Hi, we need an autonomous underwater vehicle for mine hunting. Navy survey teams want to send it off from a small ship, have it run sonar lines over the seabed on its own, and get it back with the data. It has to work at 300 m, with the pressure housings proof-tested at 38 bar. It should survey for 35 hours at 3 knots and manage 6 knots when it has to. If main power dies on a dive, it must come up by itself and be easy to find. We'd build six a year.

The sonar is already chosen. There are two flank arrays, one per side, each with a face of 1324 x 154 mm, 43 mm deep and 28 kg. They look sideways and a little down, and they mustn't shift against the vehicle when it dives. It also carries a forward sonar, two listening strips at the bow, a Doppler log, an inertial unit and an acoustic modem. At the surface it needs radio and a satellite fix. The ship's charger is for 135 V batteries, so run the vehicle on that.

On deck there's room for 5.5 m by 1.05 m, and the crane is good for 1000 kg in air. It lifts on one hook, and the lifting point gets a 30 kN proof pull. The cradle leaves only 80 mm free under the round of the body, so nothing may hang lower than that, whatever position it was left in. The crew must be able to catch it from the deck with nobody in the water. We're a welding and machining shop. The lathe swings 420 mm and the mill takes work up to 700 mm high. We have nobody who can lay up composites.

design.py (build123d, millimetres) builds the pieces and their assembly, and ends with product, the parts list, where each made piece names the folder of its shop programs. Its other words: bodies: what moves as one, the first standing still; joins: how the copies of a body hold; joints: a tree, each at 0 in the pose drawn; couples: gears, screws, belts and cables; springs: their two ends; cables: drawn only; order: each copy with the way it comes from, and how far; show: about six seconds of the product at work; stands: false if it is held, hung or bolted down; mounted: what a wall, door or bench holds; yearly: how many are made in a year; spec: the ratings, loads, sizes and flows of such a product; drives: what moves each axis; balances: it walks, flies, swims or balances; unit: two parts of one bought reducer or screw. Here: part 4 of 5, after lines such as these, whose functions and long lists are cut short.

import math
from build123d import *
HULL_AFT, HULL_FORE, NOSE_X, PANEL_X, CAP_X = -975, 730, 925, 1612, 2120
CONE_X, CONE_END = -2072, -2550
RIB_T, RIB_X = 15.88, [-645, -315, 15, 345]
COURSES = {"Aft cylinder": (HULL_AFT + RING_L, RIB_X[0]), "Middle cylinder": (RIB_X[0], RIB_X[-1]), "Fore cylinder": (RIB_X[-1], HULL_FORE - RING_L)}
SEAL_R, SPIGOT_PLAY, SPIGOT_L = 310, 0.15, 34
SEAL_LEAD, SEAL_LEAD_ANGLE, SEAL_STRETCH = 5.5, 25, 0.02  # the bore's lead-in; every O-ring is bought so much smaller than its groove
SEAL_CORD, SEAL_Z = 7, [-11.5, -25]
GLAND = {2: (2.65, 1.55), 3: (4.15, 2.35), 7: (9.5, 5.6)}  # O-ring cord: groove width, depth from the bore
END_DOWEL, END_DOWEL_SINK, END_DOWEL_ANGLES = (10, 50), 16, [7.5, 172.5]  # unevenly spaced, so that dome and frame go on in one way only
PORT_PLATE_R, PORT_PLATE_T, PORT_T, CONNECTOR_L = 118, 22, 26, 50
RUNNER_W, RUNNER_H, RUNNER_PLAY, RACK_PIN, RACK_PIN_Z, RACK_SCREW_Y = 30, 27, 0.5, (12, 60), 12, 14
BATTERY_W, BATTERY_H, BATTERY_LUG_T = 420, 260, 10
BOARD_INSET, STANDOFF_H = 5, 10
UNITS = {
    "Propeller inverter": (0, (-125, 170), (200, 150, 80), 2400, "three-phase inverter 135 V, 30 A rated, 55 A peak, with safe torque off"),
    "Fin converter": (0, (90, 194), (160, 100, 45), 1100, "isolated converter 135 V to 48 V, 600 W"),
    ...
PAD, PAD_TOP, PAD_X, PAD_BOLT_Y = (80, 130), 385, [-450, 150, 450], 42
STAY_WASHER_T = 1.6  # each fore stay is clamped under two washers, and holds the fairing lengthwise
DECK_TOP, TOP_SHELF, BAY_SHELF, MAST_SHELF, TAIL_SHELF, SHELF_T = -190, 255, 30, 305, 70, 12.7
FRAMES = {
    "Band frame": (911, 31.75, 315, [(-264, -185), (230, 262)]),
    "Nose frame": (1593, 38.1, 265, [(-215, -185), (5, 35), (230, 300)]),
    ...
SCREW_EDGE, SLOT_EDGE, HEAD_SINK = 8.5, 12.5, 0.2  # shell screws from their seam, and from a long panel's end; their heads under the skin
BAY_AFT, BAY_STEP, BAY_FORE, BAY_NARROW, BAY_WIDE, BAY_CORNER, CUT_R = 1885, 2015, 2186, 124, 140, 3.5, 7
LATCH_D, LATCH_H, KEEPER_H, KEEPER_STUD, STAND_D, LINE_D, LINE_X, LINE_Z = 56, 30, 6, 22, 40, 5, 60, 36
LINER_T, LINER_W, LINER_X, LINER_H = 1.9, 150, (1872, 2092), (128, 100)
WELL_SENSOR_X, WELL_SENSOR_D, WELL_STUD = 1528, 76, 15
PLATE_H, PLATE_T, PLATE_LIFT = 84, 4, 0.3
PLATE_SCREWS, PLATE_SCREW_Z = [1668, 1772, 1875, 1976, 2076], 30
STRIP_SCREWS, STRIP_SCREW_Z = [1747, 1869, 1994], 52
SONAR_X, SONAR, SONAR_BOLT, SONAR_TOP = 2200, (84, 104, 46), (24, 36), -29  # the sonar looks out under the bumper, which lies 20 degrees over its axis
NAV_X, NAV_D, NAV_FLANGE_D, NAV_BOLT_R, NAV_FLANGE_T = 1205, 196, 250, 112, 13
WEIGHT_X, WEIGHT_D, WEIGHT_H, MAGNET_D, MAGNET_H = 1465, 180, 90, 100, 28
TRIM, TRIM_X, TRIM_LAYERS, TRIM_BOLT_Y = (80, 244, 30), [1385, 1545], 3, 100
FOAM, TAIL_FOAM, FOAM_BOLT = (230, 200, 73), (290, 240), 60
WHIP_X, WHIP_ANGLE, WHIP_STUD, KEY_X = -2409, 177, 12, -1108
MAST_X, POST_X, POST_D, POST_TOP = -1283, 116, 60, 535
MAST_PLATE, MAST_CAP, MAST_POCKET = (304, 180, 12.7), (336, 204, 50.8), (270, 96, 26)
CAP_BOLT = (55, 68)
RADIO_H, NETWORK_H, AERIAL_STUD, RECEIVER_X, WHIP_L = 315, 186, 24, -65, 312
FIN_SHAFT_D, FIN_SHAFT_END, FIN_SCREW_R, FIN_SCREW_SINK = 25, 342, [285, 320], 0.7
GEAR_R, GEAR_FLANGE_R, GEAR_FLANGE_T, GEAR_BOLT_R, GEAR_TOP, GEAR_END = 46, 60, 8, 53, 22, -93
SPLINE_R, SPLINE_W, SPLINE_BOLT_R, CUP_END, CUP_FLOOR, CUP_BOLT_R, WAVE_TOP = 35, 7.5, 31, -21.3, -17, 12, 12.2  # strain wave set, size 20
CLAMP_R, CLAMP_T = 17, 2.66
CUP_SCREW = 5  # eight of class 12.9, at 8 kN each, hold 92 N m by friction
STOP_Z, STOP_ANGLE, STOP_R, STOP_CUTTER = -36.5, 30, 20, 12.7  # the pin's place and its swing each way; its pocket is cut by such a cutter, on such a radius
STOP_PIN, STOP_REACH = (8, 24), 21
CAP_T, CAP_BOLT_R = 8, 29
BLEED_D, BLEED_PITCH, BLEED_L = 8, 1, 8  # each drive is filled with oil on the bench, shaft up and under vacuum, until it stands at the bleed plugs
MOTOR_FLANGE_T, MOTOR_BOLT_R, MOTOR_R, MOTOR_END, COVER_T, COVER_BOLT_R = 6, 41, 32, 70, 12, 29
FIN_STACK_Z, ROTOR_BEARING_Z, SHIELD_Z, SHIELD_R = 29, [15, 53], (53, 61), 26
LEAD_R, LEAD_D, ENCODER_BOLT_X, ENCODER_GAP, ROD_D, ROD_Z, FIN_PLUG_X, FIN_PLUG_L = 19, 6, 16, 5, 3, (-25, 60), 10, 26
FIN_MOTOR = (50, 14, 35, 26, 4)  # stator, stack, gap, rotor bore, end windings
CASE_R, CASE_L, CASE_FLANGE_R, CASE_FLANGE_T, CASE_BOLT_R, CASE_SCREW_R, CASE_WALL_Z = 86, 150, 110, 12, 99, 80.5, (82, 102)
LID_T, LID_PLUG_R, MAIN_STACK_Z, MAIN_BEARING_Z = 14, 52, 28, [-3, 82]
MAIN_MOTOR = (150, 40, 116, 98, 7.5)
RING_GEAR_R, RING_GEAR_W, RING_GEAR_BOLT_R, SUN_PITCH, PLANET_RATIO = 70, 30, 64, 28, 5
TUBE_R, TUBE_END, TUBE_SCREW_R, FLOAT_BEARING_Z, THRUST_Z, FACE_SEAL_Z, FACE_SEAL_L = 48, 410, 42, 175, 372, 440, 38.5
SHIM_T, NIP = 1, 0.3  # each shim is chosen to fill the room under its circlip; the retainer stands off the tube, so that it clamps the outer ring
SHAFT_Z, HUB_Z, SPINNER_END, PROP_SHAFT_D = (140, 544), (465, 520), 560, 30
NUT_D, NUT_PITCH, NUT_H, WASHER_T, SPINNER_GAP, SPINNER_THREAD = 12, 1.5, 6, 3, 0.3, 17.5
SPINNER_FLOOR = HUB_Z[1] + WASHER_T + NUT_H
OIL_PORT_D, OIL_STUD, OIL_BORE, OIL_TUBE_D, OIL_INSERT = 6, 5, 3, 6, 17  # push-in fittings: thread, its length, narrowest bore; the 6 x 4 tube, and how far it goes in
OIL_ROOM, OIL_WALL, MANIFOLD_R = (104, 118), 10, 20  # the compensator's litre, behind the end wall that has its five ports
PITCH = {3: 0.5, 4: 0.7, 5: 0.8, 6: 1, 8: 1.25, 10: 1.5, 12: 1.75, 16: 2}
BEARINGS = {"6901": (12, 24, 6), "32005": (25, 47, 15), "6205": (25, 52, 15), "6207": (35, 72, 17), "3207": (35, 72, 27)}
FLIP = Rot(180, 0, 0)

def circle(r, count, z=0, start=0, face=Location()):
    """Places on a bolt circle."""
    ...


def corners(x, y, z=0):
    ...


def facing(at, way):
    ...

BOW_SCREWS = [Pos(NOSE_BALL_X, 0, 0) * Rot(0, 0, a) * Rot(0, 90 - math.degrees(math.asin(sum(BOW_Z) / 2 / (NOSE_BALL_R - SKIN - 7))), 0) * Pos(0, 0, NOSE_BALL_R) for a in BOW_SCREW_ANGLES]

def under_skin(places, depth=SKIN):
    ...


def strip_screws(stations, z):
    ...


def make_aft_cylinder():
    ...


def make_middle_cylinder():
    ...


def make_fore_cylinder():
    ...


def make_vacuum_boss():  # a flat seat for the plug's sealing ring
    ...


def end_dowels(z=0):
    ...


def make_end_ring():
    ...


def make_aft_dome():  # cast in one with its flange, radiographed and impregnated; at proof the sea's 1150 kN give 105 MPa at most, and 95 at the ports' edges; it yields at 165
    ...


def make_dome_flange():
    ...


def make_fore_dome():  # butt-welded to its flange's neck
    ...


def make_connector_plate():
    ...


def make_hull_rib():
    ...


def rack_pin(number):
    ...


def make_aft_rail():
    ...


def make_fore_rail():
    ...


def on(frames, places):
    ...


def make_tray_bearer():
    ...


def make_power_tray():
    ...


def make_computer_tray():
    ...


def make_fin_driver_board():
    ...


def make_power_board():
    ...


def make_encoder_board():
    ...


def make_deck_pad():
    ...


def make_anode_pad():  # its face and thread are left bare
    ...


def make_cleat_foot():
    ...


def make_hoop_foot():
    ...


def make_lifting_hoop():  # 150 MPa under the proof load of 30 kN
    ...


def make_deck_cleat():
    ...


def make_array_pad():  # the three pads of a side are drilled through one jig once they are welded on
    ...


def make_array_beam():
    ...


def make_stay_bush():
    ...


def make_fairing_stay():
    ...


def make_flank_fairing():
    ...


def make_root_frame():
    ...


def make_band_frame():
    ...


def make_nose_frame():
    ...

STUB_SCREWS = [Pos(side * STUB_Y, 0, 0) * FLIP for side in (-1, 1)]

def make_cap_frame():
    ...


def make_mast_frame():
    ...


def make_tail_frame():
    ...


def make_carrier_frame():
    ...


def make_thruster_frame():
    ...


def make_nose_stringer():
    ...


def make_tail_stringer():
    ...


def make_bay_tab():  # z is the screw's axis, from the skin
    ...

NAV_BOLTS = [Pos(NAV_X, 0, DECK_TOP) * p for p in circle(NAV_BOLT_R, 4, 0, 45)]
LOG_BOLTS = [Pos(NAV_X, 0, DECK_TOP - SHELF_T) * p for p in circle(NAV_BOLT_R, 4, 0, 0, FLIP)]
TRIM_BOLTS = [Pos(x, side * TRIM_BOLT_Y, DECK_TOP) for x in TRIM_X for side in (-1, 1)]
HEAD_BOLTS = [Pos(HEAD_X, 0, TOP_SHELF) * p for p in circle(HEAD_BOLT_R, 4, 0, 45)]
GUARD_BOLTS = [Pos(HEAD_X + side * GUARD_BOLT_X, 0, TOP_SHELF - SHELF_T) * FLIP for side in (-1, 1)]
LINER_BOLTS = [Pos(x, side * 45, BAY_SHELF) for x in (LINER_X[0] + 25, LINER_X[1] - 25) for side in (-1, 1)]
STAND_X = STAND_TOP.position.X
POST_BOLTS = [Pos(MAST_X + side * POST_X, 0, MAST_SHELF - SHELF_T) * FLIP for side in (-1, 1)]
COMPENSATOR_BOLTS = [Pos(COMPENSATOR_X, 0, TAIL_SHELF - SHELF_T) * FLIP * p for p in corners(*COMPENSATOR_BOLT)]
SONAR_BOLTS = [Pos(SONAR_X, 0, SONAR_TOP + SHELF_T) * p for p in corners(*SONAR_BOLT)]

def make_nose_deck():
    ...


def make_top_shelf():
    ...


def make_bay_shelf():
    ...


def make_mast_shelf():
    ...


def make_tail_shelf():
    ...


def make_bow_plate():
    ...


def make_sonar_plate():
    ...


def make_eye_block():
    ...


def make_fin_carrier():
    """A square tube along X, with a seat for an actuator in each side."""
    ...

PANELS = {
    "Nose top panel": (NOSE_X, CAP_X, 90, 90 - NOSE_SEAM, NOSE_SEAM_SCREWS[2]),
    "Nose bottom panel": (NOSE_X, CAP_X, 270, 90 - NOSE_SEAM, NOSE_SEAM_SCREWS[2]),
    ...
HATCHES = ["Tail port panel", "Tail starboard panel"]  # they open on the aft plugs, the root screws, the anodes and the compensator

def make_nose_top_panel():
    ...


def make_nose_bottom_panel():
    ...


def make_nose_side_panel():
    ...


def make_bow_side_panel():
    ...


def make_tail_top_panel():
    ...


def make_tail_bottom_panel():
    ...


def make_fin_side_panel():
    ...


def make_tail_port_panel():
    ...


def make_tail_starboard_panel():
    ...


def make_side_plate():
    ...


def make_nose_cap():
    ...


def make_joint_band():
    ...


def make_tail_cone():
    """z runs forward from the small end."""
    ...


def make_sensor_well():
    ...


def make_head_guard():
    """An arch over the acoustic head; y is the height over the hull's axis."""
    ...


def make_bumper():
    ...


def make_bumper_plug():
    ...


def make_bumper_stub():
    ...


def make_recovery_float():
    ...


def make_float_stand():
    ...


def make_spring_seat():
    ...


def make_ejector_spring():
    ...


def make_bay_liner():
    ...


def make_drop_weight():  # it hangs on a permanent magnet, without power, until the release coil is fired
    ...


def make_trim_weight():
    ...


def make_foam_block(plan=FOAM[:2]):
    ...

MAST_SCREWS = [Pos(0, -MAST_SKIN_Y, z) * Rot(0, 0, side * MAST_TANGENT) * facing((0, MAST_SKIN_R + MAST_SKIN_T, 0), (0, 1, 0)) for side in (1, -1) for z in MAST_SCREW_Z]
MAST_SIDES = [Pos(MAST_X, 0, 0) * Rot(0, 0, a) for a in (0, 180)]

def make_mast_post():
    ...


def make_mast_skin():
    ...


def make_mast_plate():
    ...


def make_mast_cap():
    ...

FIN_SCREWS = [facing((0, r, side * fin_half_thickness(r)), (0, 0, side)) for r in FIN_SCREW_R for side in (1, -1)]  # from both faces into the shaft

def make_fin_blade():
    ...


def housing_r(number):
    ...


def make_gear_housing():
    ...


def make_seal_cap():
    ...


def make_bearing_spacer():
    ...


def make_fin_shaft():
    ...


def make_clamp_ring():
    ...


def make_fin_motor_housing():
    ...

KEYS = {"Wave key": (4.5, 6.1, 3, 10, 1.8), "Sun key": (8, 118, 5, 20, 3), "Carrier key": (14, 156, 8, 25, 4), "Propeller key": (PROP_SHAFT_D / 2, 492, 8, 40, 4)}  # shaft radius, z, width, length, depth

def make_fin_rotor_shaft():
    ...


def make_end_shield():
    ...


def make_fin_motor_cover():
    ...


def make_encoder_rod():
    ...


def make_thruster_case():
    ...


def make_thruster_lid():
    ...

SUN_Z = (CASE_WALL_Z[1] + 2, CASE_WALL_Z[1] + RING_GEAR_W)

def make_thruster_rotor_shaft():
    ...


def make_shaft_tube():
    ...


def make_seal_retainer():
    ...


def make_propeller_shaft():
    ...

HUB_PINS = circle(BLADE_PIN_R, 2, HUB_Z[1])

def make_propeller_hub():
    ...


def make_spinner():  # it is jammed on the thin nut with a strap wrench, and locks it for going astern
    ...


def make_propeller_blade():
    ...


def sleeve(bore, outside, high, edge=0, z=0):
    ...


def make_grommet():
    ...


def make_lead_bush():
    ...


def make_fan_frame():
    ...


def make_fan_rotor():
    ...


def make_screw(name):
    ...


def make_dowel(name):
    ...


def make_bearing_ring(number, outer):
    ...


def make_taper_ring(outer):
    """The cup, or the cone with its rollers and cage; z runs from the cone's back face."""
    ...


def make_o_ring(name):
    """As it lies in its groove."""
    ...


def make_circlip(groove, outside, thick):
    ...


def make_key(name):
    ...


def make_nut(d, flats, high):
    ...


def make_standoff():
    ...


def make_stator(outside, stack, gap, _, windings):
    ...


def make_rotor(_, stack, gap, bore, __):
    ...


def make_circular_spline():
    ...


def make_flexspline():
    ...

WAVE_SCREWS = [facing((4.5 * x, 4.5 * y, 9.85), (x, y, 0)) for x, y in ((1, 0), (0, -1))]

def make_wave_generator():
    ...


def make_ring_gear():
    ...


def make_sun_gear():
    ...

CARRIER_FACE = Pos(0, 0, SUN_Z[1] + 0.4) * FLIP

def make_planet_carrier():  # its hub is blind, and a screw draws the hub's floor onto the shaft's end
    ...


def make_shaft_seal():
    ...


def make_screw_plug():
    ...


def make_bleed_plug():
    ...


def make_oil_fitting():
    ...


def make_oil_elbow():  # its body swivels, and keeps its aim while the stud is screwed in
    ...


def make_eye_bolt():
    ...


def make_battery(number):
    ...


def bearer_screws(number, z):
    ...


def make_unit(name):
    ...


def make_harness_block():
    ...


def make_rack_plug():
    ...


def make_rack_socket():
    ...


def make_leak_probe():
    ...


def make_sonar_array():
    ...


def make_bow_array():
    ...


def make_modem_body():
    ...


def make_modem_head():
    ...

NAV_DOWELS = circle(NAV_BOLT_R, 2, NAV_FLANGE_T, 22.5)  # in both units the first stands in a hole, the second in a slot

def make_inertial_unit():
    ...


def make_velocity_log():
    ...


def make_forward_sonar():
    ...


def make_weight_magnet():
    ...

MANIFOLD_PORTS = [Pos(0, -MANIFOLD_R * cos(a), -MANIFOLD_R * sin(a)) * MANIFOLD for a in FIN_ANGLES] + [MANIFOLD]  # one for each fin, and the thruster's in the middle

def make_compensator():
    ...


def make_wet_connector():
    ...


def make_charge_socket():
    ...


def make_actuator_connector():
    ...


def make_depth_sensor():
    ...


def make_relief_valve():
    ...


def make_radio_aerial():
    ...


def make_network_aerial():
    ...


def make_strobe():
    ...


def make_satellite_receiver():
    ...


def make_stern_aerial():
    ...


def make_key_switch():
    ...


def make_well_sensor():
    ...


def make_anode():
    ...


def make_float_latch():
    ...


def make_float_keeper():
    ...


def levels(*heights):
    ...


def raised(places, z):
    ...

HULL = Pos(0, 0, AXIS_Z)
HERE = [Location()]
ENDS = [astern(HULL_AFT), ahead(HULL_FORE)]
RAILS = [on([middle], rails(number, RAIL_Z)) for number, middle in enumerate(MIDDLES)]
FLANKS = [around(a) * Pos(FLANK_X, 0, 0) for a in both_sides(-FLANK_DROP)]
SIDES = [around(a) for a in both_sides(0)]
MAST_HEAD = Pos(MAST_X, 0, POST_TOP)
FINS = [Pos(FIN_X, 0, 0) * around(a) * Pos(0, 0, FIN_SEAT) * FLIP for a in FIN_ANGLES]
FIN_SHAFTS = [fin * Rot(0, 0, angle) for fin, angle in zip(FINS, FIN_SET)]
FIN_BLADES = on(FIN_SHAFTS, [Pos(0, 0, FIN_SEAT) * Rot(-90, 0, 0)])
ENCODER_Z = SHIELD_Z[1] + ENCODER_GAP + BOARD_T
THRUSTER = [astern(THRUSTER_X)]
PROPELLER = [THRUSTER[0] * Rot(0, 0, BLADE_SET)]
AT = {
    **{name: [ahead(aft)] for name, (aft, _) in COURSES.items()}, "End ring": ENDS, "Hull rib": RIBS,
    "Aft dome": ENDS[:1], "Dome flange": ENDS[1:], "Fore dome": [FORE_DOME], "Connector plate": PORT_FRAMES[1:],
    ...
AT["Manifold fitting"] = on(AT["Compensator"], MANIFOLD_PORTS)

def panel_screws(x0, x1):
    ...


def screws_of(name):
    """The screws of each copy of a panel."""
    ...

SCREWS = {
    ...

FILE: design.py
    "Cap screw": ("ISO10642 M5x16", panel_screws(CAP_X, BAY_FORE) + under_skin(BOW_SCREWS, HEAD_SINK)),
    "Tail screw": ("ISO10642 M5x16", under_skin([place for name in PANELS if PANELS[name][0] == CONE_X for place in screws_of(name)], HEAD_SINK)),
    "Hatch screw": ("ISO10642 M5x16", under_skin([place for name in HATCHES for place in screws_of(name)], HEAD_SINK)),
    "Cone screw": ("ISO10642 M5x16", panel_screws(CONE_END, CONE_X)),
    "Strip screw": ("ISO10642 M5x16", under_skin(on(SIDES, strip_screws(STRIP_SCREWS, STRIP_SCREW_Z)), HEAD_SINK)),
    "Side plate screw": ("ISO10642 M4x20", under_skin(on(SIDES, strip_screws(PLATE_SCREWS, PLATE_SCREW_Z)), HEAD_SINK - PLATE_LIFT - PLATE_T)),
    "Modem screw": ("ISO4762 M6x20", raised(HEAD_BOLTS, 10)),
    "Guard screw": ("ISO4762 M8x30", GUARD_BOLTS),
    "Bumper screw": ("ISO4762 M8x55", on(AT["Cap frame"], STUB_SCREWS)),
    "Liner screw": ("ISO4762 M5x12", raised(LINER_BOLTS, LINER_T)),
    "Stand screw": ("ISO4762 M8x30", [Pos(STAND_X, 0, BAY_SHELF - SHELF_T) * FLIP]),
    "Navigation screw": ("ISO4762 M8x25", raised(NAV_BOLTS + LOG_BOLTS, NAV_FLANGE_T)),
    "Sonar screw": ("ISO4762 M5x20", SONAR_BOLTS),
    "Magnet screw": ("ISO4762 M10x25", [Pos(WEIGHT_X, 0, DECK_TOP)]),
    "Trim screw": (f"ISO4762 M8x{TRIM_LAYERS * TRIM[2] + 10}", raised(TRIM_BOLTS, TRIM_LAYERS * TRIM[2])),
    "Foam bolt": ("ISO4762 M8x160", raised(AT["Foam washer"], 2)),
    "Compensator screw": ("ISO4762 M6x20", raised(COMPENSATOR_BOLTS, 8)),
    "Post screw": ("ISO4762 M10x30", POST_BOLTS + on([MAST_HEAD], circle(POST_X, 2, MAST_PLATE[2]))),
    "Mast skin screw": ("ISO7380 M4x10", on(MAST_SIDES, MAST_SCREWS)),
    "Mast cap screw": ("ISO4762 M5x55", on(AT["Mast cap"], corners(*CAP_BOLT, MAST_CAP[2] - 6))),
    "Actuator screw": ("ISO4762 M6x20", on(FINS, circle(GEAR_BOLT_R, 6, -GEAR_FLANGE_T, 30, FLIP))),
    "Fin screw": ("ISO10642 M8x16", under_skin(on(FIN_BLADES, FIN_SCREWS), FIN_SCREW_SINK)),
    "Seal cap screw": ("ISO4762 M4x16", on(FINS, circle(CAP_BOLT_R, 4, GEAR_END - CAP_T, 45, FLIP))),
    "Cup screw": (f"ISO4762 M{CUP_SCREW}x14", on(FIN_SHAFTS, circle(CUP_BOLT_R, 8, CUP_FLOOR + CLAMP_T, 22.5))),
    "Spline screw": ("ISO4762 M3x14", on(FINS, circle(SPLINE_BOLT_R, 12, SPLINE_W))),
    "Wave set screw": ("ISO4026 M3x6", on(FINS, raised(WAVE_SCREWS, 6))),
    "Motor screw": ("ISO4762 M4x14", on(FINS, circle(MOTOR_BOLT_R, 6, GEAR_TOP + MOTOR_FLANGE_T))),
    "Encoder screw": ("ISO4762 M3x12", on(FINS, circle(ENCODER_BOLT_X, 2, ENCODER_Z))),
    "Cover screw": ("ISO4762 M3x20", on(FINS, circle(COVER_BOLT_R, 4, MOTOR_END + COVER_T, 45))),
    "Thruster screw": ("ISO4762 M8x30", on(THRUSTER, circle(CASE_BOLT_R, 8, CASE_FLANGE_T, 22.5))),
    "Lid screw": ("ISO4762 M5x25", on(THRUSTER, circle(CASE_SCREW_R, 8, -LID_T, 0, FLIP))),
    "Ring gear screw": ("ISO4762 M5x40", on(THRUSTER, circle(RING_GEAR_BOLT_R, 8, SUN_Z[1]))),
    "Carrier screw": ("ISO10642 M8x20", under_skin(on(PROPELLER, [CARRIER_FACE]), HEAD_SINK)),
    "Tube screw": ("ISO4762 M5x25", on(THRUSTER, circle(CASE_SCREW_R, 8, CASE_L + 12))),
    "Retainer screw": ("ISO4762 M5x20", on(THRUSTER, circle(TUBE_SCREW_R, 6, TUBE_END + 10))),
}
DOWELS = {
    "End dowel": (END_DOWEL, on(ENDS, end_dowels(-END_DOWEL_SINK))),
    "Rack pin": (RACK_PIN, [rail * rack_pin(number) * Pos(0, 0, -RACK_PIN[1]) for number in (0, 1) for rail in RAILS[number]]),
    "Beam dowel": ((10, 35), on(FLANKS, [Pos(x, 0, PAD_TOP - 15) for x in PAD_X[::2]])),
    "Navigation dowel": ((8, 35), on(AT["Inertial unit"], raised(NAV_DOWELS, -NAV_FLANGE_T - (SHELF_T + 35) / 2))),
    "Stop pin": (STOP_PIN, on(FIN_SHAFTS, [facing((STOP_REACH - STOP_PIN[1], 0, STOP_Z), (1, 0, 0))])),
    "Blade pin": ((6, 45), on(PROPELLER, raised(HUB_PINS, -47))),
}
O_RINGS = {  # radius of the bore that it seals, cord
    "Hull O-ring": (SEAL_R, SEAL_CORD, on(ENDS, levels(*SEAL_Z))),
    "Cap O-ring": (housing_r("32005"), 2, raised(FINS, GEAR_END + 4)),
    "Motor O-ring": (SPLINE_R + 1, 2, raised(FINS, GEAR_TOP - 4)),
    "Cover O-ring": (SHIELD_R, 2, raised(FINS, MOTOR_END - 4)),
    "Lid O-ring": (MAIN_MOTOR[0] / 2 + 0.025, 3, raised(THRUSTER, 6)),
    "Tube O-ring": (RING_GEAR_R + 0.02, 3, raised(THRUSTER, CASE_L - 5)),
    "Retainer O-ring": (housing_r("3207"), 2, raised(THRUSTER, TUBE_END - 4.5)),
}
BALL_BEARINGS = {
    "Rotor bearing": ("6901", on(FINS, levels(*ROTOR_BEARING_Z))),
    "Motor bearing": ("6205", on(THRUSTER, levels(*MAIN_BEARING_Z))),
    "Floating bearing": ("6207", raised(THRUSTER, FLOAT_BEARING_Z)),
    "Thrust bearing": ("3207", raised(THRUSTER, THRUST_Z)),
}
AT.update({name: row[-1] for table in (SCREWS, DOWELS, O_RINGS) for name, row in table.items()})
AT.update({f"{name} {ring} ring": places for name, (_, places) in BALL_BEARINGS.items() for ring in ("inner", "outer")})


def placed(name, piece):
    return [HULL * place * piece for place in AT[name]]


if __name__ == "__main__":
    assembly = Compound(children=[
        *placed("Aft cylinder", make_aft_cylinder()),  # Aft cylinder
        *placed("Middle cylinder", make_middle_cylinder()),  # Middle cylinder
        *placed("Fore cylinder", make_fore_cylinder()),  # Fore cylinder
        *placed("End ring", make_end_ring()),  # End ring
        *placed("Hull rib", make_hull_rib()),  # Hull rib
        *placed("Dome flange", make_dome_flange()),  # Dome flange
        *placed("Aft dome", make_aft_dome()),  # Aft dome
        *placed("Fore dome", make_fore_dome()),  # Fore dome
        *placed("Connector plate", make_connector_plate()),  # Connector plate
        *placed("Wet connector", make_wet_connector()),  # Wet connector
        *placed("Power connector", make_wet_connector()),  # Power connector
        *placed("Coaxial connector", make_wet_connector()),  # Coaxial connector
        *placed("Hull anode", make_anode()),  # Hull anode
        *placed("Relief valve", make_relief_valve()),  # Relief valve
        *placed("Depth sensor", make_depth_sensor()),  # Depth sensor
        *placed("Vacuum boss", make_vacuum_boss()),  # Vacuum boss
        *placed("Vacuum plug", make_screw_plug()),  # Vacuum plug
        *placed("Aft rail", make_aft_rail()),  # Aft rail
        *placed("Fore rail", make_fore_rail()),  # Fore rail
        *placed("Aft battery", make_battery(0)),  # Aft battery
        *placed("Fore battery", make_battery(1)),  # Fore battery
        *placed("Tray bearer", make_tray_bearer()),  # Tray bearer
        *placed("Fan frame", make_fan_frame()),  # Fan frame
        *placed("Fan rotor", make_fan_rotor()),  # Fan rotor
        *placed("Power tray", make_power_tray()),  # Power tray
        *placed("Computer tray", make_computer_tray()),  # Computer tray
        *placed("Leak probe", make_leak_probe()),  # Leak probe
        *placed("Harness block", make_harness_block()),  # Harness block
        *placed("Rack plug", make_rack_plug()),  # Rack plug
        *placed("Rack socket", make_rack_socket()),  # Rack socket
        *placed("Standoff", make_standoff()),  # Standoff
        *placed("Fin driver board", make_fin_driver_board()),  # Fin driver board
        *placed("Power board", make_power_board()),  # Power board
        *placed("Propeller inverter", make_unit("Propeller inverter")),  # Propeller inverter
        *placed("Fin converter", make_unit("Fin converter")),  # Fin converter
        *placed("Hotel converter", make_unit("Hotel converter")),  # Hotel converter
        *placed("Main contactor", make_unit("Main contactor")),  # Main contactor
        *placed("Main fuse", make_unit("Main fuse")),  # Main fuse
        *placed("Charge contactor", make_unit("Charge contactor")),  # Charge contactor
        *placed("Converter fuses", make_unit("Converter fuses")),  # Converter fuses
        *placed("Fuse block", make_unit("Fuse block")),  # Fuse block
        *placed("Insulation monitor", make_unit("Insulation monitor")),  # Insulation monitor
        *placed("Vehicle computer", make_unit("Vehicle computer")),  # Vehicle computer
        *placed("Sonar computer", make_unit("Sonar computer")),  # Sonar computer
        *placed("Sonar amplifier", make_unit("Sonar amplifier")),  # Sonar amplifier
        *placed("Network switch", make_unit("Network switch")),  # Network switch
        *placed("Emergency pack", make_unit("Emergency pack")),  # Emergency pack
        *placed("Deck pad", make_deck_pad()),  # Deck pad
        *placed("Hoop foot", make_hoop_foot()),  # Hoop foot
        *placed("Cleat foot", make_cleat_foot()),  # Cleat foot
        *placed("Lifting hoop", make_lifting_hoop()),  # Lifting hoop
        *placed("Deck cleat", make_deck_cleat()),  # Deck cleat
        *placed("Anode pad", make_anode_pad()),  # Anode pad
        *placed("Flank anode", make_anode()),  # Flank anode
        *placed("Array pad", make_array_pad()),  # Array pad
        *placed("Array beam", make_array_beam()),  # Array beam
        *placed("Sonar array", make_sonar_array()),  # Sonar array
        *placed("Fairing stay", make_fairing_stay()),  # Fairing stay
        *placed("Stay bush", make_stay_bush()),  # Stay bush
        *placed("Stay washer", sleeve(6.4, 18, STAY_WASHER_T)),  # Stay washer
        *placed("Flank fairing", make_flank_fairing()),  # Flank fairing
        *placed("Root frame", make_root_frame()),  # Root frame
        *placed("Band frame", make_band_frame()),  # Band frame
        *placed("Nose frame", make_nose_frame()),  # Nose frame
        *placed("Cap frame", make_cap_frame()),  # Cap frame
        *placed("Mast frame", make_mast_frame()),  # Mast frame
        *placed("Tail frame", make_tail_frame()),  # Tail frame
        *placed("Carrier frame", make_carrier_frame()),  # Carrier frame
        *placed("Thruster frame", make_thruster_frame()),  # Thruster frame
        *placed("Nose stringer", make_nose_stringer()),  # Nose stringer
        *placed("Tail stringer", make_tail_stringer()),  # Tail stringer
        *placed("Bay tab", make_bay_tab()),  # Bay tab
        *placed("Nose deck", make_nose_deck()),  # Nose deck
        *placed("Top shelf", make_top_shelf()),  # Top shelf
        *placed("Bay shelf", make_bay_shelf()),  # Bay shelf
        *placed("Mast shelf", make_mast_shelf()),  # Mast shelf
        *placed("Tail shelf", make_tail_shelf()),  # Tail shelf
        *placed("Bow plate", make_bow_plate()),  # Bow plate
        *placed("Sonar plate", make_sonar_plate()),  # Sonar plate
        *placed("Eye block", make_eye_block()),  # Eye block
        *placed("Nose cap", make_nose_cap()),  # Nose cap
        *placed("Fin carrier", make_fin_carrier()),  # Fin carrier
        *placed("Nose top panel", make_nose_top_panel()),  # Nose top panel
        *placed("Nose bottom panel", make_nose_bottom_panel()),  # Nose bottom panel
        *placed("Nose side panel", make_nose_side_panel()),  # Nose side panel
        *placed("Bow side panel", make_bow_side_panel()),  # Bow side panel
        *placed("Tail top panel", make_tail_top_panel()),  # Tail top panel
        *placed("Tail bottom panel", make_tail_bottom_panel()),  # Tail bottom panel
        *placed("Fin side panel", make_fin_side_panel()),  # Fin side panel
        *placed("Tail port panel", make_tail_port_panel()),  # Tail port panel
        *placed("Tail starboard panel", make_tail_starboard_panel()),  # Tail starboard panel
        *placed("Side plate", make_side_plate()),  # Side plate
        *placed("Bow array", make_bow_array()),  # Bow array
        *placed("Joint band", make_joint_band()),  # Joint band
        *placed("Tail cone", make_tail_cone()),  # Tail cone
        *placed("Sensor well", make_sensor_well()),  # Sensor well
        *placed("Emergency pinger", make_well_sensor()),  # Emergency pinger
        *placed("Sound speed probe", make_well_sensor()),  # Sound speed probe
        *placed("Well nut", make_nut(12, 18, 6)),  # Well nut
        *placed("Modem body", make_modem_body()),  # Modem body
        *placed("Modem head", make_modem_head()),  # Modem head
        *placed("Head guard", make_head_guard()),  # Head guard
        *placed("Nose eye", make_eye_bolt()),  # Nose eye
        *placed("Bumper", make_bumper()),  # Bumper
        *placed("Bumper stub", make_bumper_stub()),  # Bumper stub
        *placed("Bumper plug", make_bumper_plug()),  # Bumper plug
        *placed("Bay liner", make_bay_liner()),  # Bay liner
        *placed("Grommet", make_grommet()),  # Grommet
        *placed("Float stand", make_float_stand()),  # Float stand
        *placed("Spring seat", make_spring_seat()),  # Spring seat
        *placed("Ejector spring", make_ejector_spring()),  # Ejector spring
        *placed("Float latch", make_float_latch()),  # Float latch
        *placed("Float keeper", make_float_keeper()),  # Float keeper
        *placed("Recovery float", make_recovery_float()),  # Recovery float
        *placed("Inertial unit", make_inertial_unit()),  # Inertial unit
        *placed("Velocity log", make_velocity_log()),  # Velocity log
        *placed("Forward sonar", make_forward_sonar()),  # Forward sonar
        *placed("Weight magnet", make_weight_magnet()),  # Weight magnet
        *placed("Drop weight", make_drop_weight()),  # Drop weight
        *placed("Trim weight", make_trim_weight()),  # Trim weight
        *placed("Foam block", make_foam_block()),  # Foam block
        *placed("Tail foam", make_foam_block(TAIL_FOAM)),  # Tail foam
        *placed("Foam washer", sleeve(8.4, 24, 2)),  # Foam washer
        *placed("Anode", make_anode()),  # Anode
        *placed("Compensator", make_compensator()),  # Compensator
        *placed("Key switch", make_key_switch()),  # Key switch
        *placed("Charge socket", make_charge_socket()),  # Charge socket
        *placed("Stern aerial", make_stern_aerial()),  # Stern aerial
        *placed("Aerial nut", make_nut(10, 16, 5)),  # Aerial nut
        *placed("Mast post", make_mast_post()),  # Mast post
        *placed("Mast skin", make_mast_skin()),  # Mast skin
        *placed("Mast plate", make_mast_plate()),  # Mast plate
        *placed("Mast cap", make_mast_cap()),  # Mast cap
        *placed("Satellite receiver", make_satellite_receiver()),  # Satellite receiver
        *placed("Radio aerial", make_radio_aerial()),  # Radio aerial
        *placed("Network aerial", make_network_aerial()),  # Network aerial
        *placed("Strobe", make_strobe()),  # Strobe
        *placed("Gear housing", make_gear_housing()),  # Gear housing
        *placed("Seal cap", make_seal_cap()),  # Seal cap
        *placed("Circular spline", make_circular_spline()),  # Circular spline
        *placed("Wave generator", make_wave_generator()),  # Wave generator
        *placed("Fin motor housing", make_fin_motor_housing()),  # Fin motor housing
        *placed("Fin rotor shaft", make_fin_rotor_shaft()),  # Fin rotor shaft
        *placed("End shield", make_end_shield()),  # End shield
        *placed("Fin motor cover", make_fin_motor_cover()),  # Fin motor cover
        *placed("Fin shaft", make_fin_shaft()),  # Fin shaft
        *placed("Flexspline", make_flexspline()),  # Flexspline
        *placed("Clamp ring", make_clamp_ring()),  # Clamp ring
        *placed("Fin blade", make_fin_blade()),  # Fin blade
        *placed("Bearing spacer", make_bearing_spacer()),  # Bearing spacer
        *placed("Fin shim", sleeve(25.1, 35, SHIM_T)),  # Fin shim
        *placed("Fin circlip", make_circlip(23.9, 31, 1.2)),  # Fin circlip
        *placed("Fin seal", make_shaft_seal()),  # Fin seal
        *placed("Fin stator", make_stator(*FIN_MOTOR)),  # Fin stator
        *placed("Fin rotor", make_rotor(*FIN_MOTOR)),  # Fin rotor
        *placed("Wave key", make_key("Wave key")),  # Wave key
        *placed("Lead bush", make_lead_bush()),  # Lead bush
        *placed("Encoder rod", make_encoder_rod()),  # Encoder rod
        *placed("Encoder magnet", sleeve(0, 6, 3, 0.2)),  # Encoder magnet
        *placed("Encoder spacer", sleeve(3.2, 6, ENCODER_GAP)),  # Encoder spacer
        *placed("Encoder board", make_encoder_board()),  # Encoder board
        *placed("Actuator connector", make_actuator_connector()),  # Actuator connector
        *placed("Thruster case", make_thruster_case()),  # Thruster case
        *placed("Thruster lid", make_thruster_lid()),  # Thruster lid
        *placed("Thruster rotor shaft", make_thruster_rotor_shaft()),  # Thruster rotor shaft
        *placed("Ring gear", make_ring_gear()),  # Ring gear
        *placed("Sun gear", make_sun_gear()),  # Sun gear
        *placed("Shaft tube", make_shaft_tube()),  # Shaft tube
        *placed("Seal retainer", make_seal_retainer()),  # Seal retainer
        *placed("Planet carrier", make_planet_carrier()),  # Planet carrier
        *placed("Propeller shaft", make_propeller_shaft()),  # Propeller shaft
        *placed("Propeller hub", make_propeller_hub()),  # Propeller hub
        *placed("Spinner", make_spinner()),  # Spinner
        *placed("Thruster stator", make_stator(*MAIN_MOTOR)),  # Thruster stator
        *placed("Thruster rotor", make_rotor(*MAIN_MOTOR)),  # Thruster rotor
        *placed("Sun key", make_key("Sun key")),  # Sun key
        *placed("Thruster connector", make_wet_connector()),  # Thruster connector
        *placed("Oil plug", make_screw_plug()),  # Oil plug
        *placed("Bleed plug", make_bleed_plug()),  # Bleed plug
        *placed("Oil elbow", make_oil_elbow()),  # Oil elbow
        *placed("Oil fitting", make_oil_fitting()),  # Oil fitting
        *placed("Manifold fitting", make_oil_fitting()),  # Manifold fitting
        *placed("Carrier key", make_key("Carrier key")),  # Carrier key
        *placed("Propeller key", make_key("Propeller key")),  # Propeller key
        *placed("Thrust shim", sleeve(35.1, 45, SHIM_T)),  # Thrust shim
        *placed("Shaft circlip", make_circlip(33, 42, 1.5)),  # Shaft circlip
        *placed("Face seal rotor", sleeve(34.85, 50, FACE_SEAL_L, 0.5)),  # Face seal rotor
        *placed("Face seal seat", sleeve(36.5, 52.16, 10, 0.5)),  # Face seal seat
        *placed("Propeller washer", sleeve(13, 37, WASHER_T)),  # Propeller washer
        *placed("Propeller nut", make_nut(NUT_D, 18, NUT_H)),  # Propeller nut
        *placed("Propeller blade", make_propeller_blade()),  # Propeller blade
        *placed("Dome bolt", make_screw("Dome bolt")),  # Dome bolt
        *placed("Root screw", make_screw("Root screw")),  # Root screw
        *placed("Battery screw", make_screw("Battery screw")),  # Battery screw
        *placed("Bearer screw", make_screw("Bearer screw")),  # Bearer screw
        *placed("Fan screw", make_screw("Fan screw")),  # Fan screw
        *placed("Tray screw", make_screw("Tray screw")),  # Tray screw
        *placed("Unit screw", make_screw("Unit screw")),  # Unit screw
        *placed("Block screw", make_screw("Block screw")),  # Block screw
        *placed("Board screw", make_screw("Board screw")),  # Board screw
        *placed("Probe screw", make_screw("Probe screw")),  # Probe screw
        *placed("Foot bolt", make_screw("Foot bolt")),  # Foot bolt

        *placed("Beam screw", make_screw("Beam screw")),  # Beam screw
        *placed("Array screw", make_screw("Array screw")),  # Array screw
        *placed("Stay screw", make_screw("Stay screw")),  # Stay screw
        *placed("Fairing screw", make_screw("Fairing screw")),  # Fairing screw
        *placed("Band screw", make_screw("Band screw")),  # Band screw
        *placed("Nose screw", make_screw("Nose screw")),  # Nose screw
        *placed("Cap screw", make_screw("Cap screw")),  # Cap screw
        *placed("Tail screw", make_screw("Tail screw")),  # Tail screw
        *placed("Hatch screw", make_screw("Hatch screw")),  # Hatch screw
        *placed("Cone screw", make_screw("Cone screw")),  # Cone screw
        *placed("Strip screw", make_screw("Strip screw")),  # Strip screw
        *placed("Side plate screw", make_screw("Side plate screw")),  # Side plate screw
        *placed("Modem screw", make_screw("Modem screw")),  # Modem screw
        *placed("Guard screw", make_screw("Guard screw")),  # Guard screw
        *placed("Bumper screw", make_screw("Bumper screw")),  # Bumper screw
        *placed("Liner screw", make_screw("Liner screw")),  # Liner screw
        *placed("Stand screw", make_screw("Stand screw")),  # Stand screw
        *placed("Navigation screw", make_screw("Navigation screw")),  # Navigation screw
        *placed("Sonar screw", make_screw("Sonar screw")),  # Sonar screw
        *placed("Magnet screw", make_screw("Magnet screw")),  # Magnet screw
        *placed("Trim screw", make_screw("Trim screw")),  # Trim screw
        *placed("Foam bolt", make_screw("Foam bolt")),  # Foam bolt
        *placed("Compensator screw", make_screw("Compensator screw")),  # Compensator screw
        *placed("Post screw", make_screw("Post screw")),  # Post screw
        *placed("Mast skin screw", make_screw("Mast skin screw")),  # Mast skin screw
        *placed("Mast cap screw", make_screw("Mast cap screw")),  # Mast cap screw
        *placed("Actuator screw", make_screw("Actuator screw")),  # Actuator screw
        *placed("Fin screw", make_screw("Fin screw")),  # Fin screw
        *placed("Seal cap screw", make_screw("Seal cap screw")),  # Seal cap screw
        *placed("Cup screw", make_screw("Cup screw")),  # Cup screw
        *placed("Spline screw", make_screw("Spline screw")),  # Spline screw
        *placed("Wave set screw", make_screw("Wave set screw")),  # Wave set screw
        *placed("Motor screw", make_screw("Motor screw")),  # Motor screw
        *placed("Encoder screw", make_screw("Encoder screw")),  # Encoder screw
        *placed("Cover screw", make_screw("Cover screw")),  # Cover screw
        *placed("Thruster screw", make_screw("Thruster screw")),  # Thruster screw
        *placed("Lid screw", make_screw("Lid screw")),  # Lid screw
        *placed("Ring gear screw", make_screw("Ring gear screw")),  # Ring gear screw
        *placed("Carrier screw", make_screw("Carrier screw")),  # Carrier screw
        *placed("Tube screw", make_screw("Tube screw")),  # Tube screw
        *placed("Retainer screw", make_screw("Retainer screw")),  # Retainer screw
        *placed("End dowel", make_dowel("End dowel")),  # End dowel
        *placed("Rack pin", make_dowel("Rack pin")),  # Rack pin
        *placed("Beam dowel", make_dowel("Beam dowel")),  # Beam dowel
        *placed("Navigation dowel", make_dowel("Navigation dowel")),  # Navigation dowel
        *placed("Stop pin", make_dowel("Stop pin")),  # Stop pin
        *placed("Blade pin", make_dowel("Blade pin")),  # Blade pin
        *placed("Hull O-ring", make_o_ring("Hull O-ring")),  # Hull O-ring
        *placed("Cap O-ring", make_o_ring("Cap O-ring")),  # Cap O-ring
        *placed("Motor O-ring", make_o_ring("Motor O-ring")),  # Motor O-ring
        *placed("Cover O-ring", make_o_ring("Cover O-ring")),  # Cover O-ring
        *placed("Lid O-ring", make_o_ring("Lid O-ring")),  # Lid O-ring
        *placed("Tube O-ring", make_o_ring("Tube O-ring")),  # Tube O-ring
        *placed("Retainer O-ring", make_o_ring("Retainer O-ring")),  # Retainer O-ring
        *placed("Fin bearing inner ring", make_taper_ring(outer=False)),  # Fin bearing inner ring
        *placed("Fin bearing outer ring", make_taper_ring(outer=True)),  # Fin bearing outer ring
        *placed("Rotor bearing inner ring", make_bearing_ring("6901", outer=False)),  # Rotor bearing inner ring
        *placed("Rotor bearing outer ring", make_bearing_ring("6901", outer=True)),  # Rotor bearing outer ring
        *placed("Motor bearing inner ring", make_bearing_ring("6205", outer=False)),  # Motor bearing inner ring
        *placed("Motor bearing outer ring", make_bearing_ring("6205", outer=True)),  # Motor bearing outer ring
        *placed("Floating bearing inner ring", make_bearing_ring("6207", outer=False)),  # Floating bearing inner ring
        *placed("Floating bearing outer ring", make_bearing_ring("6207", outer=True)),  # Floating bearing outer ring
        *placed("Thrust bearing inner ring", make_bearing_ring("3207", outer=False)),  # Thrust bearing inner ring
        *placed("Thrust bearing outer ring", make_bearing_ring("3207", outer=True)),  # Thrust bearing outer ring
    ])


# Pieces
ALU, PLATE_ALU, CAST_ALU, STAINLESS, ACETAL = "aluminium 6061-T6", "aluminium 5052-H32", "aluminium A356", "stainless steel 316", "acetal (POM)"
YELLOW, GREY, BLACK, BRIGHT = "#ecd71e paint", "#8d9093 paint", "black anodised aluminium", "stainless steel"
MADE = {
    (PLATE_ALU, YELLOW): ["Joint band", "Tail cone", "Mast skin"],
    (ALU, YELLOW): [*COURSES, "Fore dome", "End ring", "Hull rib", "Aft rail", "Fore rail", "Dome flange", "Connector plate", "Vacuum boss", "Deck pad", "Array pad", "Anode pad", "Propeller hub", "Spinner"],
    (CAST_ALU, YELLOW): ["Aft dome"],
    ("ASA", YELLOW): [*PANELS, "Nose cap", "Flank fairing", "Sensor well"],
    (ALU, BLACK): ["Root frame", *FRAMES, "Nose stringer", "Tail stringer", "Bay tab", "Nose deck", "Top shelf", "Bay shelf", "Mast shelf", "Tail shelf", "Bow plate", "Sonar plate", "Eye block", "Fin carrier", "Array beam", "Float stand",
                   "Gear housing", "Seal cap", "Fin motor housing", "Fin motor cover", "Thruster case", "Thruster lid", "Shaft tube", "Seal retainer"],
    (PLATE_ALU, BLACK): ["Bay liner", "Fairing stay", "Spring seat"],
    (ALU, "aluminium"): ["Tray bearer", "Power tray", "Computer tray", "Bearing spacer", "End shield"],
    (ALU, GREY): ["Head guard", "Mast post", "Mast plate"],
    (STAINLESS, BRIGHT): ["Hoop foot", "Cleat foot", "Lifting hoop", "Deck cleat", "Bumper", "Bumper plug", "Bumper stub", "Stay bush", "Fin shaft", "Clamp ring", "Fin rotor shaft", "Encoder rod", "Thruster rotor shaft", "Propeller shaft"],
    ("stainless steel 304", BRIGHT): ["Ejector spring"],
    ("mild steel S235", "#5a5d61 paint"): ["Drop weight", "Trim weight"],
    ("ASA", "white plastic"): ["Side plate"],
    ("foam", "#d9dad6 plastic"): ["Recovery float"],
    ("foam", "#e8e2d0 plastic"): ["Foam block", "Tail foam"],
    (ACETAL, "#ecd71e plastic"): ["Mast cap"],
    (ACETAL, "#2b3344 plastic"): ["Fin blade"],
    (CAST_ALU, "#55524c paint"): ["Propeller blade"],
    ("FR4", "green plastic"): ["Fin driver board", "Power board", "Encoder board"],
}


def thread(male, d, length, place=Location(), pitch=None):
    return {"male": male, "d": d, "pitch": pitch or PITCH[d], "from": list(place.position), "to": list((place * Pos(0, 0, -length)).position)}


def stud(d, length, pitch=None):
    return {"threads": [thread(True, d, length, pitch=pitch)]}


def tapped(d, depth, places):
    return [thread(False, d, depth, place) for place in places]


def bought(name, finish=BRIGHT, grams=None, material=None, **more):
    return {"bought": name, "finish": finish, **({"grams": grams} if grams else {}), **({"material": material} if material else {}), **more}


STRAIN_WAVE = "strain wave reducer, cup component set 20, 100 to 1, 40 N m, output boss for 8 M5"
FIN_MOTOR_NAME = "frameless brushless motor 50 x 14, bore 26, 48 V 4.4 A, 0.42 N m, 1.2 peak, with Hall sensors"
MAIN_MOTOR_NAME = "frameless brushless motor 150 x 40, bore 98, 135 V 28 A, 14 N m, 28 peak, 2200 rpm, with Hall sensors and thermistor"
PLANETARY = "planetary gearbox component set, 5 to 1, 140 N m, ring 140"
FACE_SEAL = "mechanical face seal 35 x 52, silicon carbide on carbon"
MODEM = "acoustic modem and positioning transponder 24 V 40 W, 300 m"
RACK_COUPLING = "blind-mate rack connector, floating 3 mm, touch-proof, 2 x 100 A 300 V, 48 x 10 A, 3 coaxial, 2 Ethernet, interlock contact that mates last"
RUBBER = "black rubber"
BOUGHT = {
    **{name: bought(standard, material=STAINLESS) for name, (standard, _) in SCREWS.items()},
    **{name: bought(SCREWS[name][0], "blackened steel", material="alloy steel 42CrMo4") for name in ("Cup screw", "Spline screw")},
    **{name: bought(f"ISO2338 {d}x{long}", material=STAINLESS) for name, ((d, long), _) in DOWELS.items() if name != "Stop pin"},
    "Stop pin": bought("hardened dowel pin 8 m6 x 24, steel, ISO 8734", "steel", material="bearing steel 100Cr6"),
    **{f"Fin bearing {ring} ring": bought("tapered roller bearing 32005 X, 25 x 47 x 15", "steel", grams, "bearing steel 100Cr6") for ring, grams in (("inner", 80), ("outer", 35))},
    **{name: bought(f"ORING {2 * (r - GLAND[cord][1]) / (1 + SEAL_STRETCH):.0f}x{cord}", RUBBER, material="rubber NBR") for name, (r, cord, _) in O_RINGS.items()},
    **{f"{name} {ring} ring": bought(f"BEARING {number}", "steel") if BEARINGS[number][0] <= 25 else
       bought(f"{'double-row angular contact' if number == '3207' else 'deep groove'} ball bearing {number}, " + " x ".join(map(str, BEARINGS[number])), "steel", round(grams * BEARINGS[number][2]), "bearing steel 100Cr6")
       for name, (number, _) in BALL_BEARINGS.items() for ring, grams in (("inner", 6.5), ("outer", 10.3))},  # grams a millimetre of width
    **{name: bought(f"parallel key DIN6885 A {wide} x {min(wide, 7)} x {long}, stainless A4", material=STAINLESS) for name, (_, _, wide, long, _) in KEYS.items()},
    **{name: bought(what, "#6d7278 paint", grams, ALU) for name, (*_, grams, what) in UNITS.items()},
    # 27 kWh together: nine tenths of it last 36 hours at 3 knots and 670 W
    **{name: bought(f"cased lithium-ion battery module 135 V {charge} Ah on runners, with fuse, protection, cell monitoring and thermistors", "#39485c paint", grams, ALU, threads=tapped(6, 14, bearer_screws(number, BATTERY_H)))
       for number, (name, charge, grams) in enumerate((("Aft battery", 75, 75000), ("Fore battery", 125, 125000)))},
    **{name: bought("axial fan 80 x 80 x 25, 24 V, 64 m3/h", "black plastic", grams, "PBT-GF30") for name, grams in (("Fan frame", 43.5), ("Fan rotor", 30))},
    **{name: bought(RACK_COUPLING, "black plastic", 650, "PBT-GF30") for name in ("Rack plug", "Rack socket")},
    "Harness block": bought("connector rail with sixteen keyed, latching, touch-proof sockets for power, signal and coaxial plugs, 50 A 300 V", "black plastic", 550, "PBT-GF30"),
    "Leak probe": bought("leak probe, two gold contacts", "black plastic", 12, "PA6"),
    "Standoff": bought("brass board pillar M3 x 10 with stud", "brass", material="brass C360", threads=[thread(True, 3, 6), thread(False, 3, 6.5, Pos(0, 0, STANDOFF_H))]),
    "Wet connector": bought("wet-mate bulkhead connector M16x1.5 with its seal and keyed plug, 16 ways of 10 A, 300 V", RUBBER, 140, "titanium grade 2", **stud(16, PORT_T, 1.5)),
    "Power connector": bought("wet-mate bulkhead connector M16x1.5 with its seal and keyed plug, 3 x 50 A and 8 signals, 300 V", RUBBER, 140, "titanium grade 2", **stud(16, PORT_T, 1.5)),
    "Coaxial connector": bought("wet-mate coaxial bulkhead connector M16x1.5 with its seal and plug, 50 ohm, to 3 GHz", RUBBER, 140, "titanium grade 2", **stud(16, PORT_T, 1.5)),
    "Charge socket": bought("wet-mate deck socket M16x1.5 with its sealing cap, 3 x 50 A, 24 V interlock and Ethernet, 300 V", RUBBER, 110, "titanium grade 2", **stud(16, SHELF_T, 1.5)),
    "Thruster connector": bought("oil-filled bulkhead connector M16x1.5 with its seal and keyed plug, 3 x 50 A and 8 signals", RUBBER, 140, "titanium grade 2", **stud(16, PORT_T, 1.5)),
    "Actuator connector": bought("oil-filled bulkhead connector M12x1.5 with its seal and keyed side-entry plug, 3 x 10 A and 9 signals", RUBBER, 45, "titanium grade 2", **stud(12, COVER_T - 3, 1.5)),
    "Depth sensor": bought("pressure sensor 40 bar, M16x1.5 with its seal, 24 V", grams=220, material="titanium grade 2", **stud(16, 14, 1.5)),
    "Relief valve": bought("pressure relief valve 0.7 bar, M16x1.5 with its seal", grams=70, material="titanium grade 2", **stud(16, 14, 1.5)),
    **{name: bought("screw plug DIN908 M12x1.5, stainless A4, with its sealing ring", material=STAINLESS, **stud(12, 12, 1.5)) for name in ("Vacuum plug", "Oil plug")},
    "Bleed plug": bought("taper screw plug DIN906 M8x1, stainless A4, hexagon socket 4, with thread sealant", material=STAINLESS, **stud(BLEED_D, BLEED_L, BLEED_PITCH)),
    "Oil elbow": bought("push-in elbow M6, 6 mm tube, swivelling, 10 bar, all stainless 316 with FKM seals, for oil and sea water", material=STAINLESS, **stud(OIL_PORT_D, OIL_STUD)),
    **{name: bought("push-in fitting M6, 6 mm tube, straight, 10 bar, all stainless 316 with FKM seals, for oil and sea water", material=STAINLESS, **stud(OIL_PORT_D, OIL_STUD)) for name in ("Oil fitting", "Manifold fitting")},
    "Sonar array": bought("synthetic aperture sonar array, potted in polyurethane, 300 m", "#23261c plastic", 28000, "TPU"),
    "Bow array": bought("bow receiving array, potted in polyurethane, 300 m", "#8f8c4e plastic", 2200, "TPU",
                        threads=tapped(5, 16, under_skin(strip_screws(STRIP_SCREWS, STRIP_SCREW_Z))) + tapped(4, 16, under_skin(strip_screws(PLATE_SCREWS, PLATE_SCREW_Z)))),
    "Forward sonar": bought("forward-looking multibeam sonar 24 V 20 W, 300 m", "black plastic", 950, ALU, threads=tapped(5, 10, corners(*SONAR_BOLT))),
    "Modem body": bought(MODEM, GREY, 2600, ALU),
    "Modem head": bought(MODEM, RUBBER, 800, "TPU"),
    "Inertial unit": bought("fibre-optic inertial navigation unit 24 V 20 W, 300 m", "#2f4f7f paint", 12000, ALU),
    "Velocity log": bought("Doppler velocity log 300 kHz, 24 V 8 W, 300 m", "#1f2124 plastic", 6500, ALU),
    "Emergency pinger": bought("self-contained emergency pinger 37.5 kHz, with its own cell and water switch, 30 days, 300 m", "#27405f plastic", 330, ALU, **stud(12, WELL_STUD)),
    "Sound speed probe": bought("sound speed and temperature probe 24 V", "#1c1d20 plastic", 400, "titanium grade 2", **stud(12, WELL_STUD)),
    "Weight magnet": bought("potted permanent magnet with release coil 100 x 28, 24 V 24 W, 1500 N", grams=1500, material="stainless steel 430", threads=tapped(10, 16, HERE)),
    "Float latch": bought("potted permanent magnet with release coil 56 x 30, 24 V, 400 N", grams=480, material="stainless steel 430", **stud(8, 14)),
    "Float keeper": bought("armature plate 56 x 6 with stud M10", grams=128, material="stainless steel 430", **stud(10, KEEPER_STUD)),
    "Compensator": bought("oil compensator 1 litre, 0.3 bar empty to 0.5 bar full, with junction box, filling valve, vent and five oil ports M6 in stainless inserts", "#30343a plastic", 3200, ACETAL,
                          threads=tapped(OIL_PORT_D, OIL_WALL, MANIFOLD_PORTS)),
    **{name: bought("zinc anode 50 x 30 with stud M8", "zinc", material="zinc", **stud(8, 12)) for name in ("Anode", "Hull anode", "Flank anode")},
    "Key switch": bought("underwater key switch 24 V 2 A, two contacts", "black plastic", 60, ACETAL, **stud(12, SHELF_T, 1.5)),
    "Radio aerial": bought("potted twin aerial: UHF whip with a 1.6 GHz satellite helix in its tip, two coaxial leads, 300 m", "black plastic", 130, "TPU", **stud(12, AERIAL_STUD)),
    "Network aerial": bought("potted 2.4 GHz aerial, 300 m", "black plastic", 90, "TPU", **stud(12, AERIAL_STUD)),
    "Stern aerial": bought("potted long-wave receiving aerial, 300 m", "#3a3c3f plastic", 50, "TPU", **stud(10, WHIP_STUD, 1)),
    "Aerial nut": bought("ISO4035 M10x1", material=STAINLESS),
    "Strobe": bought("LED strobe 24 V 2 W on a glass-fibre stalk, 270 mm high, 300 m", "white plastic", 150, "PC", **stud(12, AERIAL_STUD)),
    "Satellite receiver": bought("potted satellite receiver and locator beacon with a coaxial lead for its aerial, 24 V 1 W, 300 m", "white plastic", 110, "TPU", **stud(8, 10)),
    "Nose eye": bought("marine lifting eye M12, 340 kg, stainless A4", grams=163, material=STAINLESS, **stud(12, 20.5)),
    "Stay washer": bought("large or penny washer ISO7093 M6, 18 x 1.6, stainless A4", material=STAINLESS),
    "Foam washer": bought("large or penny washer ISO7093 M8, 24 x 2, stainless A4", material=STAINLESS),
    "Propeller washer": bought("large or penny washer ISO7093 M12, 37 x 3, stainless A4", material=STAINLESS),
    "Well nut": bought("ISO4035 M12", material=STAINLESS),
    "Propeller nut": bought("ISO4035 M12x1.5", material=STAINLESS),
    "Fin circlip": bought("shaft circlip DIN 471 25 x 1.2, groove 23.9 x 1.3", "blackened steel", material="spring steel", flexible=True),
    "Shaft circlip": bought("shaft circlip DIN 471 35 x 1.5, groove 33 x 1.6", "blackened steel", material="spring steel", flexible=True),
    "Fin shim": bought("shim ring 25 x 35 x 1, steel, DIN 988", "steel", material="spring steel"),
    "Thrust shim": bought("shim ring 35 x 45 x 1, steel, DIN 988", "steel", material="spring steel"),
    "Fin seal": bought("rotary shaft seal 25 x 40 x 7, type AS, nbr", RUBBER, 11.8, "rubber NBR"),
    "Face seal rotor": bought(FACE_SEAL, grams=120, material=STAINLESS),
    "Face seal seat": bought(FACE_SEAL, "black plastic", 35, STAINLESS),
    "Grommet": bought("rubber grommet, bore 7, for a 10 mm hole in 2 mm sheet", RUBBER, material="rubber NBR", flexible=True),
    "Lead bush": bought("insulating bush 4 x 6 x 8", "white plastic", material="PA6"),
    "Encoder magnet": bought("MAGNET 6x3"),  # magnetised across its diameter
    "Encoder spacer": bought("aluminium round spacer M3 x 5, plain, outside 6", "aluminium", material=ALU),
    "Circular spline": bought(STRAIN_WAVE, "steel", 130, "alloy steel 42CrMo4"),
    "Flexspline": bought(STRAIN_WAVE, "steel", 56, "alloy steel 42CrMo4"),
    "Wave generator": bought(STRAIN_WAVE, "steel", 84, "alloy steel 42CrMo4", threads=tapped(3, 5.95, raised(WAVE_SCREWS, 5.95))),
    "Fin stator": bought(FIN_MOTOR_NAME, "copper", 114, "electrical steel M270-35A"),
    "Fin rotor": bought(FIN_MOTOR_NAME, "steel", 49, "mild steel S235"),
    "Thruster stator": bought(MAIN_MOTOR_NAME, "copper", 2300, "electrical steel M270-35A"),
    "Thruster rotor": bought(MAIN_MOTOR_NAME, "steel", 900, "mild steel S235"),
    **{name: bought(PLANETARY, "steel", material="case-hardening steel 16MnCr5") for name in ("Ring gear", "Sun gear", "Planet carrier")},
}
PIECES = {name: {"folder": name.lower().replace(" ", "_"), "material": material, "finish": finish} for (material, finish), names in MADE.items() for name in names} | BOUGHT
PIECES["Propeller shaft"]["threads"] = [thread(True, NUT_D, SHAFT_Z[1] - HUB_Z[1] - 2.15, Pos(0, 0, SHAFT_Z[1]), NUT_PITCH)]
PIECES["Spinner"]["threads"] = [thread(False, NUT_D, SPINNER_THREAD, Pos(0, 0, SPINNER_FLOOR) * FLIP, NUT_PITCH)]


def copies(name, share=0, of=1):
    """A piece's copies, or one of several equal shares of them."""
    count = len(AT[name]) // of
    return [f"{name}-{k + 1}" for k in range(share * count, (share + 1) * count)]


def shares(names, share=0, of=1):
    return [copy for name in names for copy in copies(name, share, of)]


def joined(how, host, *names, share=0, of=1):
    """Joins a host to each of its pieces."""
    return [[copy, copies(host, share, of)[0], how] for copy in shares(names, share, of)]


def each_joined(how, host, *names):
    return [join for k in range(len(AT[host])) for join in joined(how, host, *names, share=k, of=len(AT[host]))]


# All welds are TIG, and dressed flush under the shells; what is glued is set in epoxy or retaining compound
NOSE_FRAMES, TAIL_FRAMES = ["Band frame", "Nose frame", "Cap frame"], ["Mast frame", "Tail frame", "Carrier frame"]
SHELVES = {"Nose deck": NOSE_FRAMES[:2], "Top shelf": NOSE_FRAMES[:2], "Bay shelf": NOSE_FRAMES[1:], "Bow plate": ["Cap frame"], "Sonar plate": ["Cap frame"], "Eye block": ["Nose frame"],
           "Mast shelf": TAIL_FRAMES[:2], "Tail shelf": TAIL_FRAMES[1:], "Fin carrier": ["Carrier frame", "Thruster frame"]}


def on_course(name, *names):
    """The copies that lie on a course, or under one of its seams."""
    aft, fore = COURSES[name]
    return [copy for piece in names for copy, place in zip(copies(piece), AT[piece]) if aft - RIB_T < place.position.X < fore + RIB_T]


JOINS = [
    *([copy, f"{name}-1", "weld"] for name in COURSES for copy in on_course(name, "Hull rib", "Deck pad", "Array pad", "Anode pad")),
    *([ring, seat, "weld"] for ring, seat in zip(copies("End ring"), shares(["Aft cylinder", "Fore cylinder"]))), [copies("Deck pad")[-1], "End ring-2", "weld"],
    *joined("weld", "Middle cylinder", "Aft cylinder", "Fore cylinder"), *joined("weld", "Fore dome", "Dome flange", "Connector plate"),
    *([rail, rib, "weld"] for k, name in enumerate(("Aft rail", "Fore rail")) for rail in copies(name) for rib in copies("Hull rib", k, 2)),
    *([pin, rail, "press"] for pin, rail in zip(copies("Rack pin"), shares(["Aft rail", "Fore rail"]))), *each_joined("press", "End ring", "End dowel"),
    *joined("weld", "Aft cylinder", "Vacuum boss"),
    *([ring, seat, "press"] for k, seat in enumerate(shares(["Aft dome", "Dome flange"])) for ring in copies("Hull O-ring", k, 2)),  # they are stretched into their grooves
    *joined("press", "Bay liner", "Grommet"),  # it snaps into its hole
    *joined("weld", "Hoop foot", "Lifting hoop"), *each_joined("weld", "Cleat foot", "Deck cleat"), *joined("weld", "Bumper", "Bumper plug", "Bumper stub"),
    *([bar, ring, "weld"] for k, (bars, rings) in enumerate((("Tail stringer", TAIL_FRAMES), ("Nose stringer", NOSE_FRAMES))) for bar in copies(bars) for ring in copies("Root frame", k, 2) + shares(rings)),
    *(join for name, rings in SHELVES.items() for join in joined("weld", name, *rings)),
    *([tab, bar, "weld"] for tab, bar in zip(copies("Bay tab"), copies("Nose stringer"))),
    *joined("glue", "Nose top panel", "Sensor well"), *each_joined("glue", "End shield", "Lead bush"),
    *joined("magnet", "Weight magnet", "Drop weight"), *joined("magnet", "Float latch", "Float keeper"),
    *([dowel, pad, "press"] for dowel, pad in zip(copies("Beam dowel"), [copy for k, copy in enumerate(copies("Array pad")) if k % 3 != 1])), *joined("press", "Nose deck", "Navigation dowel"),
    *each_joined("press", "Gear housing", "Fin bearing outer ring"), *each_joined("press", "Seal cap", "Fin seal"),
    *each_joined("press", "Fin shaft", "Fin bearing inner ring", "Stop pin"), *each_joined("glue", "Fin shaft", "Encoder rod"), *each_joined("glue", "Encoder rod", "Encoder magnet"),
    *each_joined("glue", "Fin motor housing", "Fin stator", "End shield"), *each_joined("glue", "Fin rotor shaft", "Fin rotor", "Wave generator"), *each_joined("press", "Fin rotor shaft", "Rotor bearing inner ring"),
    *([ring, seat, "press"] for k in range(4) for ring, seat in zip(copies("Rotor bearing outer ring", k, 4), shares(["Fin motor housing", "End shield"], k, 4))),
    *joined("glue", "Thruster case", "Thruster stator"), *joined("glue", "Thruster rotor shaft", "Thruster rotor", "Sun gear"), *joined("press", "Thruster rotor shaft", "Motor bearing inner ring"),
    *([ring, seat, "press"] for ring, seat in zip(copies("Motor bearing outer ring"), shares(["Thruster lid", "Thruster case"]))),
    *joined("press", "Shaft tube", "Floating bearing outer ring", "Thrust bearing outer ring"),  # the floating ring is a light fit that creeps as the tube warms
    *joined("press", "Seal retainer", "Face seal seat"),
    *joined("press", "Propeller shaft", "Floating bearing inner ring", "Thrust bearing inner ring", "Face seal rotor"),
    *joined("glue", "Propeller hub", "Propeller blade"), *joined("press", "Propeller hub", "Blade pin"),
]

FIN_NAMES = ["upper port fin", "upper starboard fin", "lower starboard fin", "lower port fin"]
BODIES = {
    "hull": shares(COURSES),
    "propeller": shares(["Propeller shaft", "Planet carrier", "Carrier key", "Carrier screw", "Propeller key", "Floating bearing inner ring", "Thrust bearing inner ring", "Thrust shim", "Shaft circlip", "Face seal rotor",
                         "Propeller hub", "Propeller blade", "Blade pin", "Propeller washer", "Propeller nut", "Spinner"]),
    "propeller motor": shares(["Thruster rotor shaft", "Thruster rotor", "Motor bearing inner ring", "Sun key", "Sun gear"]),
    **{fin: shares(["Fin shaft", "Fin blade", "Fin screw", "Stop pin", "Fin bearing inner ring", "Fin shim", "Fin circlip", "Flexspline", "Clamp ring", "Cup screw", "Encoder rod", "Encoder magnet"], k, 4) for k, fin in enumerate(FIN_NAMES)},
    **{fin + " motor": shares(["Fin rotor shaft", "Fin rotor", "Rotor bearing inner ring", "Wave key", "Wave generator", "Wave set screw"], k, 4) for k, fin in enumerate(FIN_NAMES)},
}


def way_of(place):
    return [round(v, 6) for v in Plane(place).z_dir]


def hinge(name, place, **more):
    return {"name": name, "type": "hinge", "on": "hull", "moves": name, "at": list((HULL * place).position), "axis": way_of(place), **more}


# Order of assembly

def put(names, way, travel):
    return [{"put": names, "from": list(way), "travel": travel}]


def led(names, *path):
    return [{"put": names, "path": [list(move) for move in path]}]


def along(name, travel, share=0, of=1):
    """Copies that come along their own axis, from below if the travel is negative; parallel ones in one step."""
    ways = {}
    for copy in copies(name, share, of):
        place = AT[name][int(copy.rsplit("-", 1)[1]) - 1]
        ways.setdefault(tuple(way_of(place if travel > 0 else place * FLIP)), []).append(copy)
    return [step for way, names in ways.items() for step in put(names, way, abs(travel))]


def entered(name, lift, aside, share=0, of=1):
    """Screws that are brought in from the side, over their holes. aside: a way, or None for the hull's radius."""
    places = dict(zip(copies(name), AT[name]))
    return [step for copy in copies(name, share, of) for step in led([copy], Vector(way_of(places[copy])) * lift, aside or Vector(0, places[copy].position.Y, places[copy].position.Z))]


def one(name, share=0, of=1):
    return [{"put": copies(name, share, of)}]


def group(name, steps, way, travel):
    return [{"group": name, "steps": steps}, *put(["@" + name], way, travel)]


def bearing(name, number, way, travel):
    return put([f"{name} inner ring-{number}", f"{name} outer ring-{number}"], way, travel)


FORE, AFT, STARBOARD, ABOVE, BELOW = (1, 0, 0), (-1, 0, 0), (0, -1, 0), (0, 0, 1), (0, 0, -1)
